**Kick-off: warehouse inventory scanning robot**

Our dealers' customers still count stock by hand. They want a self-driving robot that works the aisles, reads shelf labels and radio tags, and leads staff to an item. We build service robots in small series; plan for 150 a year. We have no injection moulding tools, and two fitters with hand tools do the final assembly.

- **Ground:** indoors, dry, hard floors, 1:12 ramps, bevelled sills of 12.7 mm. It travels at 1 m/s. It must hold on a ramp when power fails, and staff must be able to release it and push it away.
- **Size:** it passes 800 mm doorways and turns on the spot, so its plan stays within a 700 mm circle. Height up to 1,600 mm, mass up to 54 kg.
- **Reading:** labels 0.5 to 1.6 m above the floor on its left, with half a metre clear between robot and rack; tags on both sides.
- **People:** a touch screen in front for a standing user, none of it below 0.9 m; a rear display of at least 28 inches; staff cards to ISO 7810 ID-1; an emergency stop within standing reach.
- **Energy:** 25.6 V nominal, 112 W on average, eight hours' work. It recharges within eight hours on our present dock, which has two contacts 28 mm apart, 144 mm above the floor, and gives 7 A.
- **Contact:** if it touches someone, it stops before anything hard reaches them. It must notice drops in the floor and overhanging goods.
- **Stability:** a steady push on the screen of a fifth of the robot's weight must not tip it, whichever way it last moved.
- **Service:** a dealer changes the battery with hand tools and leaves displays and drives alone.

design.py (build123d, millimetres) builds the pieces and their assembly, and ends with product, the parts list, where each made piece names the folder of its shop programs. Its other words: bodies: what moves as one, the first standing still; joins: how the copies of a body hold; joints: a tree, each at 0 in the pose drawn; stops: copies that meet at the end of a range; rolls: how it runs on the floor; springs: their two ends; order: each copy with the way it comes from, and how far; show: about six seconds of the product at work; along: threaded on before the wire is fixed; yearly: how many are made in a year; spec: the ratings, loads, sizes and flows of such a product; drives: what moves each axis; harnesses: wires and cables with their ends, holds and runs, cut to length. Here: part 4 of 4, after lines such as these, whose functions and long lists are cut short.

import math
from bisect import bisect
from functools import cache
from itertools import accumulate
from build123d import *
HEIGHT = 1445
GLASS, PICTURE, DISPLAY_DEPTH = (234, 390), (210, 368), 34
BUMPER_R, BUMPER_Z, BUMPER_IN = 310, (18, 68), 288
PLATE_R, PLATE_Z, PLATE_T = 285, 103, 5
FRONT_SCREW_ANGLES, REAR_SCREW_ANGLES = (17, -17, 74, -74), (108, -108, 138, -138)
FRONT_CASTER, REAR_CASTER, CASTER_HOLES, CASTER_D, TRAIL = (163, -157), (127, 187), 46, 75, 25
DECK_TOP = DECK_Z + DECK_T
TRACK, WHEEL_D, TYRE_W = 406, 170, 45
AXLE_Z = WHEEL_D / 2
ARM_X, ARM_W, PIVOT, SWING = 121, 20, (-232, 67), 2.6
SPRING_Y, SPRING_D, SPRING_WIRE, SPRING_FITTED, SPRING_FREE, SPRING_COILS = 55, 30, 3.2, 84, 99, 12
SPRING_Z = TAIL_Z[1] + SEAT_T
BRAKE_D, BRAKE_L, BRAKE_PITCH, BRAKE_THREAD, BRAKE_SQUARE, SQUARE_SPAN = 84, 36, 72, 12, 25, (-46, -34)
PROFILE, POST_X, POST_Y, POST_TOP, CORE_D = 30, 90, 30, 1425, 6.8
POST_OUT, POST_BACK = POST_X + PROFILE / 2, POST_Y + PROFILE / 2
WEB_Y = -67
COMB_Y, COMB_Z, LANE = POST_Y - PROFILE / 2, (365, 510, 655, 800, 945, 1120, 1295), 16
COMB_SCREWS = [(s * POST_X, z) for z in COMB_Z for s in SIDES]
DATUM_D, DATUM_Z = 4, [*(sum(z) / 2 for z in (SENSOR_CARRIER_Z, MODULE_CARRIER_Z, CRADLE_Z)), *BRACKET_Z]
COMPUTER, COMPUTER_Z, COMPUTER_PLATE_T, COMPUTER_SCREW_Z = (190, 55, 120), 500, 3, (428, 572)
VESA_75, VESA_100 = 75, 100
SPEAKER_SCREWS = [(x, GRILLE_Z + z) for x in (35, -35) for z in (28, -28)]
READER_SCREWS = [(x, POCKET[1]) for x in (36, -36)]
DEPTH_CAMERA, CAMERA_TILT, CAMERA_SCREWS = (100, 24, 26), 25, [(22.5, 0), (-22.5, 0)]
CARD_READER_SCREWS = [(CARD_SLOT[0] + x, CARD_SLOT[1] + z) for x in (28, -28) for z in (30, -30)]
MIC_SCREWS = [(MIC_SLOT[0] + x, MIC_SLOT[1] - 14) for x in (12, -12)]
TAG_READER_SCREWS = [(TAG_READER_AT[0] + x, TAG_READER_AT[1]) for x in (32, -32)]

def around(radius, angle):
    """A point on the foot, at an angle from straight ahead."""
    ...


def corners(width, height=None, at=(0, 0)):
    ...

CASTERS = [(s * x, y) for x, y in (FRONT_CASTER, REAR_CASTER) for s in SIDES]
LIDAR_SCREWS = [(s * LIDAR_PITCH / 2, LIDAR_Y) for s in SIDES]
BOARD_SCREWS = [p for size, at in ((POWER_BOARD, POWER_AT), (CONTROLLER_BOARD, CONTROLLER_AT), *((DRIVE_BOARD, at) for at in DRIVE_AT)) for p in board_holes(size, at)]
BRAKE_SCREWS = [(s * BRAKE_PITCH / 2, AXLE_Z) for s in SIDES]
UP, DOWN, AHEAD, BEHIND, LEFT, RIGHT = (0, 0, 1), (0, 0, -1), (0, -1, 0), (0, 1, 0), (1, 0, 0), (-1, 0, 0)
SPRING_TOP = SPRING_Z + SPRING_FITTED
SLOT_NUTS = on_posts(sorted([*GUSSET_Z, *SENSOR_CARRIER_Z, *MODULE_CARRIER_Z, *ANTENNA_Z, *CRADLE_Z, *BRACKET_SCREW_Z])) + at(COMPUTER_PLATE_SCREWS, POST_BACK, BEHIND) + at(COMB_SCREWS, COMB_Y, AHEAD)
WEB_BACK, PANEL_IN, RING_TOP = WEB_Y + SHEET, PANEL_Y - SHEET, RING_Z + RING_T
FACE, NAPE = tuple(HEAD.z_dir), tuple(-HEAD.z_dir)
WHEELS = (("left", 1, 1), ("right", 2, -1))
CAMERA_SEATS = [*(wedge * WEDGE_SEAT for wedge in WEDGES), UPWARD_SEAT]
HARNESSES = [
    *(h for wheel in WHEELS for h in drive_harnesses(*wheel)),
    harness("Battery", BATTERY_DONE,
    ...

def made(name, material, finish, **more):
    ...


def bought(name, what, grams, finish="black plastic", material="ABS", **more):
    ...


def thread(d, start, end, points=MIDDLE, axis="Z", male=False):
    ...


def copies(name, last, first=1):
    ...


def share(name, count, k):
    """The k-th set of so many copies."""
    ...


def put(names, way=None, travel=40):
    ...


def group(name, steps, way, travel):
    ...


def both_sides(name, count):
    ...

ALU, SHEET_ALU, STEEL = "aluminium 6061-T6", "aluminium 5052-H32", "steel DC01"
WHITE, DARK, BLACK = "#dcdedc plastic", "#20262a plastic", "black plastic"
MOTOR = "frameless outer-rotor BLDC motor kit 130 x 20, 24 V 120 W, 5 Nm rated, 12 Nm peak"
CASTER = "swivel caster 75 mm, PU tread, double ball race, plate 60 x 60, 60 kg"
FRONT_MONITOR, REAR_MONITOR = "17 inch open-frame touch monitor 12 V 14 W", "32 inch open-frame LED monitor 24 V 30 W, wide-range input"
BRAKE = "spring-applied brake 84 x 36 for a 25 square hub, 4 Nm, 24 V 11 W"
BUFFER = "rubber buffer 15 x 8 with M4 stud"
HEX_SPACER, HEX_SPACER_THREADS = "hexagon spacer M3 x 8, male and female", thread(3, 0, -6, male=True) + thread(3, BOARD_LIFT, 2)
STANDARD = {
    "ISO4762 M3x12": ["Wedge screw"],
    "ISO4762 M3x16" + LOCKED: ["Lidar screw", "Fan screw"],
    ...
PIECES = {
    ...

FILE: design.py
    **made("Pocket window", "acrylic", BLACK),  # black, passes infrared
    **made("Fascia", "PA12", BLACK),
    **made("Light ring", "acrylic", "#8fd4f5 plastic"),
    **made("Touch disc", "acrylic", WHITE),
    **made("Left waist panel", "PA12", WHITE),
    **made("Right waist panel", "PA12", WHITE),
    **made("Seam rib", "ABS", WHITE),
    **made("Housing lug", "PA12", BLACK),
    **made("Torso lug", "PA12", BLACK),
    **made("Hood boss", "PA12", BLACK),
    **made("Cover boss", "PA12", BLACK),
    **made("Camera mount", "PA12", BLACK),
    **made("Camera wedge", "PA12", BLACK),
    **made("Camera perch", "PA12", BLACK),
    **made("Base plate", "mild steel S235", "zinc steel"),
    **made("Bumper ring", "mild steel S235", "zinc steel"),
    **made("Bumper hoop", STEEL, "zinc steel"),
    **made("Shell bracket", STEEL, "zinc steel"),
    **made("Ring spacer", ALU, "aluminium"),
    **made("Deck post", ALU, "aluminium"),
    **made("Battery tray", STEEL, "zinc steel"),
    **made("Battery strap", STEEL, "zinc steel"),
    **made("Battery pad", "foam", "black rubber"),
    **made("Battery guide", "ABS", BLACK),
    **made("Lidar plate", ALU, "aluminium"),
    **made("Service panel", STEEL, "black paint"),
    **made("Service surround", "PA12", BLACK),
    **made("Contact block", "PA12", BLACK),
    **made("Dock contact", "brass C360", "nickel"),
    **made("Deck", ALU, "aluminium"),
    **made("Pivot block", ALU, "aluminium"),
    **made("Pivot pin", "stainless steel 303", "stainless steel"),
    **made("Swing arm", ALU, "aluminium"),
    **made("Axle cap", "structural steel S355", "zinc steel"),
    **made("Lower spring seat", ALU, "aluminium"),
    **made("Upper spring seat", ALU, "aluminium"),
    **made("Spring", "spring steel", "blackened steel"),
    **made("Axle", "steel C45", "blackened steel"),
    **made("Stator carrier", ALU, "aluminium"),
    **made("Drum", ALU, "aluminium"),
    **made("Hub cover", ALU, "aluminium"),
    **made("Column post", "aluminium 6063-T6", "aluminium"),
    **made("Crossbar", "aluminium 6063-T6", "aluminium"),
    **made("Gusset", STEEL, "zinc steel"),
    **made("Sensor carrier", SHEET_ALU, "aluminium"),
    **made("Module carrier", SHEET_ALU, "aluminium"),
    **made("Display cradle", SHEET_ALU, "aluminium"),
    **made("Housing bracket", STEEL, "zinc steel"),
    **made("Cable comb", SHEET_ALU, "aluminium"),
    **made("Computer plate", SHEET_ALU, "aluminium"),
    **made("Power board", "FR4", "green plastic"),
    **made("Drive board", "FR4", "green plastic"),
    **made("Controller board", "FR4", "green plastic"),
    **made("Button board", "FR4", "green plastic"),
    **{name: {"bought": what} for what, names in STANDARD.items() for name in names},
    "Band screw": {"bought": "ISO7380 M4x8", "finish": "blackened steel"},
    "Liner screw": {"bought": "ISO7380 M4x12", "finish": "blackened steel"},
    **bought("Crossbar washer", "large washer 8.4 x 24 x 2, ISO 7093", 6, "zinc steel", "steel"),
    **bought("Axle grommet", "rubber cable grommet for a 10 mm hole", 0.5, "black rubber", "rubber"),  # the leads are potted in it with silicone
    **bought("Stator", MOTOR, 1050, "copper", "steel"),
    **bought("Rotor", MOTOR, 420, "steel", "steel"),
    **bought("Encoder head", "magnetic encoder read head 5 V, 4096 counts, UVW outputs with programmable zero", 6),
    **bought("Encoder ring", "multipole magnetic encoder ring 54 x 38", 14, material="ferrite"),
    **bought("Tyre", "solid polyurethane tyre 170 x 45", 300, "black rubber", "rubber"),
    **bought("Brake", BRAKE, 810, "zinc steel", "steel", threads=thread(4, 0, BRAKE_THREAD, [(0, y) for y, _ in BRAKE_SCREWS])),
    **bought("Brake disc", BRAKE, 40, "grey plastic", "bakelite"),
    **bought("Pivot bush", "flanged steel-backed PTFE plain bush 12 x 14 x 9", 4, "steel", "steel"),
    **bought("Droop buffer", BUFFER, 4, "black rubber", "rubber", threads=thread(4, 0, -6, male=True)),
    **bought("Bump buffer", BUFFER, 4, "black rubber", "rubber", threads=thread(4, 0, -6, male=True)),
    **bought("Caster plate", CASTER, 130, "zinc steel", "steel"),
    **bought("Caster fork", CASTER, 170, "zinc steel", "steel"),
    **bought("Caster wheel", CASTER, 110, "grey plastic", "PA6"),
    **bought("Grille mesh", "self-adhesive loudspeaker cloth 112 x 112", 3, material="fabric"),
    **bought("Touch pad", "conductive foam pad 10 x 13", 0.3, "grey plastic", "foam"),  # drawn as squeezed, by 28%
    **bought("Cable bushing", "nylon cable bushing for a 25 mm hole", 2, material="PA6"),
    **bought("Small bushing", "nylon cable bushing for a 16 mm hole", 1, material="PA6"),
    **bought("Slot nut", "T-slot nut M5 with spring ball, 30 series slot 8", 8, "zinc steel", "steel", threads=thread(5, -0.7, -7)),
    **bought("Datum pin", "spring pin 4 x 24, ISO 8752", 1.5, "blackened steel", "spring steel"),
    **bought("Board spacer", HEX_SPACER, 2, "brass", "brass", threads=HEX_SPACER_THREADS),
    **bought("Cliff spacer", HEX_SPACER, 2, "brass", "brass", threads=HEX_SPACER_THREADS),
    **bought("Panel nut", "panel nut M16 x 1", 3, "nickel", "brass", threads=thread(16, 0, 3)),
    **bought("Switch nut", "panel nut M22 x 1", 6, "nickel", "brass", threads=thread(22, 0, 4)),
    **bought("Battery", "LiFePO4 battery 25.6 V 40 Ah with BMS protection and thermistor, XT60 socket, end handle", 10000, "#2a6fb0 plastic"),
    **bought("Main switch", "latching main switch 22 mm, 32 V 30 A", 45, threads=thread(22, 0, -12, male=True)),
    **bought("Brake release switch", "key switch 22 mm, spring return, two changeover contacts, 36 V 3 A", 50, threads=thread(22, 0, -12, male=True)),
    **bought("Fuse holder", "panel fuse holder 6.3 x 32 with 20 A fuse", 20, threads=thread(16, 0, -12, male=True)),
    **bought("Charging socket", "charging socket GX16, 2 pins, 30 V 7 A", 15, "nickel", "zinc", threads=thread(16, 0, -12, male=True)),
    **bought("Stop button", "emergency stop button 22 mm, 2 NC, 36 V 3 A", 45, "red plastic", threads=thread(22, 0, -12, male=True)),
    **bought("Lidar", "2D lidar, 270 degrees, 10 m, Ethernet, 12 V 4 W", 130, threads=thread(3, 0, 6, [(x, 0) for x, _ in LIDAR_SCREWS])),
    **bought("Cliff sensor", "infrared distance sensor 2 to 15 cm, 5 V 0.1 W", 5),
    **bought("Bumper switch", "safety edge switch 28 x 13 x 900 with 8k2 end resistor, 24 V 10 mA", 170, "black rubber", "rubber"),
    **bought("Speaker", "boxed loudspeaker 8 ohm 3 W", 220, threads=thread(4, WEB_Y, WEB_Y - 8, SPEAKER_SCREWS, "Y")),
    **bought("Code reader", "fixed-mount 2D barcode reader, USB 5 V 1.5 W", 140, threads=thread(3, WEB_BACK, WEB_BACK + 8, READER_SCREWS, "Y")),
    **bought("Depth camera", "stereo depth camera, 87 x 58 degrees, USB 5 V 2.4 W", 90, "aluminium", "aluminium", threads=thread(3, 0, 6, CAMERA_SCREWS)),
    **bought("Card reader", "insertion reader for staff cards, USB 5 V 1 W", 180, threads=thread(4, WEB_Y, WEB_Y - 6, CARD_READER_SCREWS, "Y")),
    **bought("Microphone", "two-capsule microphone module, USB 5 V 0.3 W", 35, threads=thread(3, WEB_Y, WEB_Y - 8, MIC_SCREWS, "Y")),
    **bought("Tag reader", "UHF RFID reader, two ports, USB 5 V 4 W", 130, "aluminium", "aluminium", threads=thread(3, WEB_BACK, WEB_BACK + 8, TAG_READER_SCREWS, "Y")),
    **bought("Tag antenna", "UHF RFID patch antenna 130 x 130, SMA", 190, "grey plastic"),
    **bought("Computer", "fan-cooled box computer with Wi-Fi aerials, 24 V 25 W, wide-range input, VESA 75", 1300, "dark grey paint", "aluminium", threads=thread(4, POST_BACK + COMPUTER_PLATE_T, POST_BACK + COMPUTER_PLATE_T + 8, corners(VESA_75, at=(0, COMPUTER_Z)), "Y")),
    **bought("Front display", FRONT_MONITOR, 1500, "black paint", "steel", threads=thread(4, -DISPLAY_DEPTH, 8 - DISPLAY_DEPTH, corners(VESA_100))),
    **bought("Front LCD", FRONT_MONITOR, 500, "#22a8e6 plastic", "glass"),
    **bought("Rear display", REAR_MONITOR, 3300, "black paint", "steel"),
    **bought("Rear LCD", REAR_MONITOR, 1700, "#18303f plastic", "glass"),
    **bought("Shelf camera", "12 MP autofocus shelf barcode camera, 90 degrees, USB 5 V 2 W", 45, "black paint", "aluminium"),
    **bought("Fan", "fan 40 x 10, 12 V 1 W", 15),
}

ON_ARM = {"Swing arm": 1, "Pivot bush": 2, "Axle cap": 1, "Axle cap screw": 2, "Lower spring seat": 1, "Seat screw": 1, "Axle": 1, "Axle grommet": 1, "Brake": 1, "Brake screw": 2, "Stator carrier": 1, "Stator": 1, "Encoder head": 1, "Encoder screw": 2, "Drum bearing inner": 1, "Cover bearing inner": 1}
ON_WHEEL = {"Drum": 1, "Rotor": 1, "Tyre": 1, "Hub cover": 1, "Brake disc": 1, "Hub seal": 1, "Hub screw": 6, "Encoder ring": 1, "Drum bearing outer": 1, "Cover bearing outer": 1}
HUB_JOINS = [("Stator carrier", "Axle", "press"), ("Stator", "Stator carrier", "press"), ("Drum bearing outer", "Drum", "press"), ("Cover bearing outer", "Hub cover", "press"), ("Rotor", "Drum", "glue"), ("Tyre", "Drum", "glue"), ("Encoder ring", "Hub cover", "glue"), ("Axle grommet", "Axle", "glue")]
CASTER_NAMES = ("front left", "front right", "rear left", "rear right")


def joined(names, to, how):
    return [[name, to, how] for name in names]


def bracket_nuts(k):
    return share("Display nut", 2, k) + share("Housing nut", 2, k) + (share("Camera nut", 2, 2) if k == 1 else [])


JOINS = [
    *([f"{a}-{k}", f"{b}-{k}", how] for k in (1, 2) for a, b, how in HUB_JOINS),
    *(j for k in (1, 2) for j in joined(share("Pivot bush", 2, k), f"Swing arm-{k}", "press")),
    *joined(copies("Caster nut", 16), "Base plate-1", "press"),
    *([f"Shell nut-{k}", f"Shell bracket-{k}", "press"] for k in range(1, 9)),
    *joined(copies("Liner nut", 2) + share("Camera nut", 2, 1), "Sensor carrier-1", "press"),
    *(j for k in (1, 2) for j in joined(bracket_nuts(k), f"Housing bracket-{k}", "press")),
    *(j for k in (1, 2) for j in joined(share("Datum pin", len(DATUM_Z), k), f"Column post-{k}", "press")),
    *joined(["Cable bushing-1", "Small bushing-1"], "Base plate-1", "press"),
    ["Small bushing-2", "Bumper ring-1", "press"],
    *joined(copies("Cable bushing", 7, 2), "Deck-1", "press"),
    # The inserts are knurled, and are melted into their holes
    *([f"Waist insert-{k}", f"{side.capitalize()} waist panel-1", "press"] for side, k, _ in WHEELS),
    *joined(copies("Lug insert", 2), "Housing lug-1", "press"),
    *joined(copies("Fascia insert", 2), "Fascia-1", "press"),
    *joined(copies("Perch insert", 2), "Camera perch-1", "press"),
    *([f"{a} insert-{k}", f"{a} {b}-{k}", "press"] for a, b, count in (("Hood", "boss", 4), ("Cover", "boss", 4), ("Torso", "lug", 4)) for k in range(1, count + 1)),
    *(j for k in (1, 2) for j in joined(share("Camera insert", 2, k), f"Camera mount-{k}", "press")),
    ["Bumper hoop-1", "Bumper ring-1", "weld"],
    *joined(copies("Bumper switch", 2) + copies("Bumper", 2), "Bumper hoop-1", "glue"),
    *joined(copies("Battery guide", 4), "Battery strap-1", "glue"),
    ["Battery pad-1", "Service panel-1", "glue"],
    *joined(["Bezel-1", "Crown-1", *copies("Trim strip", 2), *copies("Hood boss", 4)], "Hood-1", "glue"),
    *joined(["Foot band-1", "Lidar window-1", "Grille mesh-1", "Pocket liner-1", *copies("Seam rib", 2)], "Skirt front-1", "glue"),
    ["Service surround-1", "Skirt rear-1", "glue"],
    *joined(["Waist rib-1", "Fascia-1", "Light ring-1", *copies("Torso lug", 4)], "Torso-1", "glue"),
    *joined(["Housing lug-1", *copies("Cover boss", 4), *copies("Camera mount", 2)], "Rear housing-1", "glue"),
    *joined(["Camera window-1", "Pocket window-1"], "Pocket liner-1", "glue"),
    ["Camera window-2", "Rear cover-1", "glue"],
    ["Touch disc-1", "Light ring-1", "glue"],
    ["Touch pad-1", "Touch disc-1", "glue"],
]


def drive_unit(side, k, s):
    """Builds one hub motor with its brake, arm and pivot block; the unit goes up through the well, and back until its tail is over the buffer."""
    out, inward = (s, 0, 0), (-s, 0, 0)
    one = lambda *names: [f"{name}-{k}" for name in names]
    hub = [
        put(one("Axle")),
        put(one("Stator carrier"), out),
        put(one("Axle grommet"), inward),
        put(one("Stator"), inward, 130),
        put(one("Encoder head"), inward, 110),
        put(share("Encoder screw", 2, k), inward, 110),
        *group(f"{side} drum", [put(one("Drum")), put(one("Drum bearing inner", "Drum bearing outer"), inward, 60), put(one("Rotor"), inward, 60), put(one("Tyre"), out, 60)], out, 70),
        *group(f"{side} cover", [put(one("Hub cover")), put(one("Cover bearing inner", "Cover bearing outer"), out), put(one("Encoder ring"), out), put(one("Hub seal"), out)], inward, 100),
        put(share("Hub screw", 6, k), inward),
        put(one("Brake", "Brake disc"), inward, 70),
        *group(f"{side} lever", [put(one("Swing arm")), put(f"Pivot bush-{2 * k - 1}", out), put(f"Pivot bush-{2 * k}", inward), put(one("Lower spring seat"), UP), put(one("Seat screw"), DOWN)], UP, 110),
        put(one("Axle cap"), DOWN, 90),
        put(share("Axle cap screw", 2, k), DOWN, 100),
        put(share("Brake screw", 2, k), inward),
        put(one("Pivot block"), UP, 130),
        put(one("Pivot pin"), out, 150),
        put(one("Pivot clip"), BEHIND, 25),
    ]
    return [{"group": f"{side} drive", "steps": hub}, put(f"@{side} drive") | {"path": [[0, -18, 0], [0, 0, -200]]}, put(share("Pivot block screw", 4, k), UP)]


def bracket(k):
    return group(f"bracket {k}", [put(f"Housing bracket-{k}"), put(bracket_nuts(k), AHEAD)], BEHIND, 120)


def seat_camera(k):
    axis = Plane(CAMERA_SEATS[k - 1]).z_dir
    return [put(f"Depth camera-{k}", tuple(axis)), put(share("Depth camera screw", 2, k), tuple(-axis))]


def camera_unit(k, way):
    return [*group(f"depth camera {k}", [put(f"Camera wedge-{k}"), *seat_camera(k)], way, 80), put(share("Wedge screw", 2, k), way, 80)]


ORDER = [
    put("Base plate-1"),
    put([*copies("Caster nut", 16), "Cable bushing-1", "Small bushing-1"], UP),
    put(copies("Deck post", 4) + copies("Droop buffer", 2) + copies("Cliff sensor", 5, 2) + ["Lidar plate-1"], UP),
    put(["Lidar-1", *copies("Cliff sensor screw", 10, 3)], UP),
    put(copies("Deck post screw", 4) + copies("Lidar screw", 2), DOWN),
    *(step for wheel in WHEELS for step in drive_unit(*wheel)),
    *group("bumper", [
        put("Bumper ring-1"),
        put("Bumper hoop-1", DOWN),
        put([*copies("Ring spacer", 6), "Cliff sensor-1", "Small bushing-2"], UP),
        put(copies("Ring screw", 6), DOWN, 60),
        put(copies("Cliff sensor screw", 2), UP),
        put(copies("Cliff spacer", 2), DOWN, 60),
        put("Cliff sensor-6", DOWN, 60),
        put(share("Cliff sensor screw", 2, 6), DOWN, 60),
        put("Bumper switch-1", AHEAD, 320),
        put("Bumper switch-2", BEHIND, 320),
        put("Bumper-1", AHEAD, 320),
        put("Bumper-2", BEHIND, 320),
    ], DOWN, 120),
    put(copies("Ring screw", 12, 7), UP),
    *(put([f"Caster {part}-{k}" for part in ("plate", "fork", "wheel")], DOWN, 110) for k in range(1, 5)),
    put(copies("Caster screw", 16), DOWN),
    put("Battery tray-1", UP, 200),
    put(copies("Tray screw", 4), UP),
    *group("strap", [put("Battery strap-1"), put(copies("Battery guide", 4), DOWN, 140)], UP, 160),
    put(copies("Strap screw", 4), UP),
    *(step for k, angle in enumerate(FRONT_SCREW_ANGLES + REAR_SCREW_ANGLES, 1) for step in group(f"shell bracket {k}", [put(f"Shell bracket-{k}"), put(f"Shell nut-{k}", (*around(-1, angle), 0))], UP, 40)),
    put(copies("Shell bracket screw", 16), UP),
    put(copies("Spring", 2), UP, 110),
    *group("column", [
        put("Deck-1"),
        put(copies("Column post", 2), UP),
        put(copies("Column screw", 2), DOWN),
        put(copies("Slot nut", len(SLOT_NUTS)), UP, POST_TOP - DECK_TOP),  # each is pushed to its height, where its ball holds it
        *both_sides("Datum pin", len(DATUM_Z)),
        put(copies("Crossbar", 4), AHEAD, 60),
        *both_sides("Crossbar washer", 4),
        *both_sides("Crossbar screw", 4),
        put(copies("Cable comb", len(COMB_Z)), AHEAD),
        put(copies("Comb screw", len(COMB_SCREWS)), AHEAD),
        *both_sides("Gusset", 1),
        *both_sides("Gusset screw", 2),
        put(copies("Gusset foot screw", 8) + copies("Cable bushing", 7, 2) + copies("Board spacer", len(BOARD_SCREWS)), UP),
        *(step for k in (1, 2) for step in group(f"spring seat {k}", [put(f"Upper spring seat-{k}"), put(f"Bump buffer-{k}", DOWN), put(f"Preload nut-{k}", UP)], DOWN, 40)),
        put(copies("Lock nut", 2), UP),
    ], UP, 100),
    put(copies("Deck post screw", 8, 5), UP),
    put(["Power board-1", "Controller board-1", *copies("Drive board", 2)], UP),
    put(copies("Board screw", len(BOARD_SCREWS)), UP),
    *group("sensors", [
        put("Sensor carrier-1"),
        put(copies("Liner nut", 2) + share("Camera nut", 2, 1), BEHIND, 130),
        put("Speaker-1", AHEAD),
        put(["Code reader-1", *copies("Speaker screw", 4)], BEHIND, 130),
        put(copies("Code reader screw", 2), AHEAD),
        *camera_unit(1, AHEAD),
        *group("upward camera", [put("Camera perch-1"), put(copies("Perch insert", 2), AHEAD), *seat_camera(3)], BEHIND, 130),
        put(copies("Perch screw", 2), AHEAD, 60),
    ], AHEAD, 120),
    *both_sides("Sensor carrier screw", 2),
    *group("modules", [
        put("Module carrier-1"),
        put(["Card reader-1", "Microphone-1"], AHEAD, 80),
        put(["Tag reader-1", *copies("Card reader screw", 4), *copies("Microphone screw", 2)], BEHIND, 130),
        put(copies("Tag reader screw", 2), AHEAD),
    ], AHEAD, 120),
    *both_sides("Module carrier screw", 2),
    *group("computer", [put("Computer plate-1"), put("Computer-1", BEHIND), put(copies("Computer screw", 4), AHEAD)], BEHIND, 100),
    put(copies("Computer plate screw", 4), BEHIND),
    *both_sides("Tag antenna", 1),
    *both_sides("Antenna screw", 2),
    *bracket(1),
    *bracket(2),
    *both_sides("Bracket screw", 4),
    *group("head", [
        put("Hood-1"),
        put(copies("Hood boss", 4), NAPE, 160),
        put(copies("Hood insert", 4), NAPE, 160),
        put("Bezel-1", FACE),
        *group("crown", [put("Crown-1"), put(["Stop button-1", "Brake release switch-1"], UP, 70), put(copies("Switch nut", 3, 2), DOWN, 70)], BEHIND, 40),
        *both_sides("Trim strip", 1),
        put(["Front display-1", "Front LCD-1"], NAPE, 200),
        put(copies("Hood screw", 4), NAPE),
        put("Display cradle-1", NAPE, 150),
        put(copies("Front display screw", 4), NAPE),
    ], AHEAD, 200),
    *both_sides("Cradle screw", 2),
    *group("torso", [
        put("Torso-1"),
        put(["Light ring-1", "Fascia-1", *copies("Torso lug", 4)], BEHIND, 250),
        put("Touch disc-1", AHEAD),
        put("Touch pad-1", BEHIND, 250),
        put(["Button board-1", *copies("Fascia insert", 2), *copies("Torso insert", 4)], BEHIND, 250),
        put(copies("Button board screw", 4), BEHIND),
        put("Waist rib-1", DOWN),
    ], AHEAD, 360),
    put(copies("Fascia screw", 2), BEHIND),
    *both_sides("Flank screw", 1),
    *group("housing", [
        put("Rear housing-1"),
        put("Housing lug-1", DOWN),
        put(copies("Cover boss", 4) + copies("Camera mount", 2) + copies("Fan", 2), BEHIND, 80),
        put(copies("Cover insert", 4) + copies("Camera insert", 4) + copies("Lug insert", 2) + copies("Fan screw", 4), BEHIND, 80),
        put(copies("Fan nut", 4), AHEAD),
    ], BEHIND, 120),
    put(copies("Housing screw", 4) + copies("Torso screw", 4), BEHIND, 80),
    *(step for side, k, s in WHEELS for step in group(f"{side} waist", [put(f"{side.capitalize()} waist panel-1"), put(f"Waist insert-{k}", BEHIND)], (s, 0, 0), 130)),
    put(copies("Torso screw", 6, 5), BEHIND, 80),
    put(copies("Shelf camera", 2), BEHIND, 80),
    put(copies("Shelf camera screw", 4), BEHIND, 80),
    *camera_unit(2, BEHIND),
    put(["Rear display-1", "Rear LCD-1"], BEHIND, 100),
    put(copies("Rear display screw", 4), BEHIND, 80),
    *group("cover", [put("Rear cover-1"), put("Camera window-2", AHEAD)], BEHIND, 60),
    put(copies("Cover screw", 4), BEHIND),
    put("Battery-1", BEHIND, 450),
    *group("service panel", [
        put("Service panel-1"),
        put(["Main switch-1", "Fuse holder-1", "Charging socket-1", "Contact block-1"], BEHIND, 60),
        put(["Switch nut-1", "Battery pad-1", *copies("Panel nut", 2), *copies("Block screw", 2)], AHEAD, 60),
        put(copies("Dock contact", 2), BEHIND, 60),
        put(copies("Contact nut", 2), AHEAD),
        put(copies("Contact nut", 4, 3), AHEAD),
    ], BEHIND, 180),
    put(copies("Panel screw", 4), UP),
    *group("front skirt", [
        put("Skirt front-1"),
        put(["Foot band-1", "Lidar window-1", "Grille mesh-1", "Pocket liner-1"], BEHIND, 320),
        put(copies("Seam rib", 2), BEHIND),
        put(["Camera window-1", "Pocket window-1"], AHEAD, 70),
    ], AHEAD, 330),
    put(copies("Liner screw", 2), AHEAD, 80),
    *(put(f"Band screw-{k}", (*around(1, angle), 0)) for k, angle in enumerate(FRONT_SCREW_ANGLES, 1)),
    *group("rear skirt", [put("Skirt rear-1"), put("Service surround-1", AHEAD, 320)], BEHIND, 330),
    put(copies("Skirt top screw", 2), BEHIND),
    *(put(f"Skirt screw-{k}", (*around(1, angle), 0)) for k, angle in enumerate(REAR_SCREW_ANGLES, 1)),
]


product = {
    "name": "Inventory scanning robot",
    "yearly": 150,
    "pieces": PIECES,
    "bodies": {
        "chassis": ["Base plate-1"],
        **{f"{side} {body}": [c for name, count in parts.items() for c in share(name, count, k)] for side, k, _ in WHEELS for body, parts in (("arm", ON_ARM), ("wheel", ON_WHEEL))},
        **{f"{name} caster {part}": [f"Caster {part}-{k}"] for k, name in enumerate(CASTER_NAMES, 1) for part in ("fork", "wheel")},
    },
    "joins": JOINS,
    # On a level floor the arms stand at 0; below it the wheels reach down into a dip.
    "joints": [
        *({"name": f"{side} swing", "type": "hinge", "on": "chassis", "moves": f"{side} arm", "at": [s * ARM_X, *PIVOT], "axis": LEFT, "range": [-SWING, SWING]} for side, _, s in WHEELS),
        *({"name": f"{side} drive", "type": "hinge", "on": f"{side} arm", "moves": f"{side} wheel", "at": [s * TRACK / 2, 0, AXLE_Z], "axis": LEFT} for side, _, s in WHEELS),
        *({"name": f"{name} swivel", "type": "hinge", "on": "chassis", "moves": f"{name} caster fork", "at": [x, y, PLATE_Z - 7], "axis": UP} for name, (x, y) in zip(CASTER_NAMES, CASTERS)),
        *({"name": f"{name} roller", "type": "hinge", "on": f"{name} caster fork", "moves": f"{name} caster wheel", "at": [x, y + TRAIL, CASTER_D / 2], "axis": LEFT} for name, (x, y) in zip(CASTER_NAMES, CASTERS)),
    ],
    "stops": [
        *({"joint": f"{side} swing", "at": SWING, "between": [f"Lower spring seat-{k}", f"Bump buffer-{k}"]} for side, k, _ in WHEELS),
        *({"joint": f"{side} swing", "at": -SWING, "between": [f"Swing arm-{k}", f"Droop buffer-{k}"]} for side, k, _ in WHEELS),
    ],
    "springs": [{"copy": f"Spring-{k}", "from": ["chassis", [s * ARM_X, SPRING_Y, SPRING_TOP]], "to": [f"{side} arm", [s * ARM_X, SPRING_Y, SPRING_Z]]} for side, k, s in WHEELS],
    # Without current each spring brake holds 4 Nm; a 1:12 ramp asks 2.1.
    "drives": [{"joint": f"{side} drive", "by": [f"Stator-{k}", f"Rotor-{k}"], "rated": 5, "peak": 12, "speed": 810, "brake": True} for side, k, _ in WHEELS],
    "rolls": {"along": AHEAD, "wheels": [[f"{side} drive", f"Tyre-{k}"] for side, k, _ in WHEELS] + [[f"{name} roller", f"Caster wheel-{k}"] for k, name in enumerate(CASTER_NAMES, 1)]},
    "harnesses": HARNESSES,
    "order": ORDER,
    "show": [
        {"light": True, "seconds": 0.4},
        {"move": {"roll": 400}, "seconds": 1.5},
        {"move": {"roll": 450, "left swing": SWING}, "seconds": 0.3},
        {"move": {"roll": 500, "left swing": 0, "right swing": SWING}, "seconds": 0.3},
        {"move": {"roll": 550, "right swing": 0}, "seconds": 0.3},
        {"move": {"roll": 900}, "seconds": 1.5},
        {"move": {"roll": 900 - 2 * TRAIL, **{f"{name} swivel": math.copysign(180, x) for name, (x, _) in zip(CASTER_NAMES, CASTERS)}}, "seconds": 0.8},
        {"move": {"roll": 720}, "seconds": 1.3},
    ],
    "spec": {"size": [2 * BUMPER_R, 2 * BUMPER_R, HEIGHT], "grams": 54000, "volts": 25.6, "watts": 112, "run_hours": 8},
}
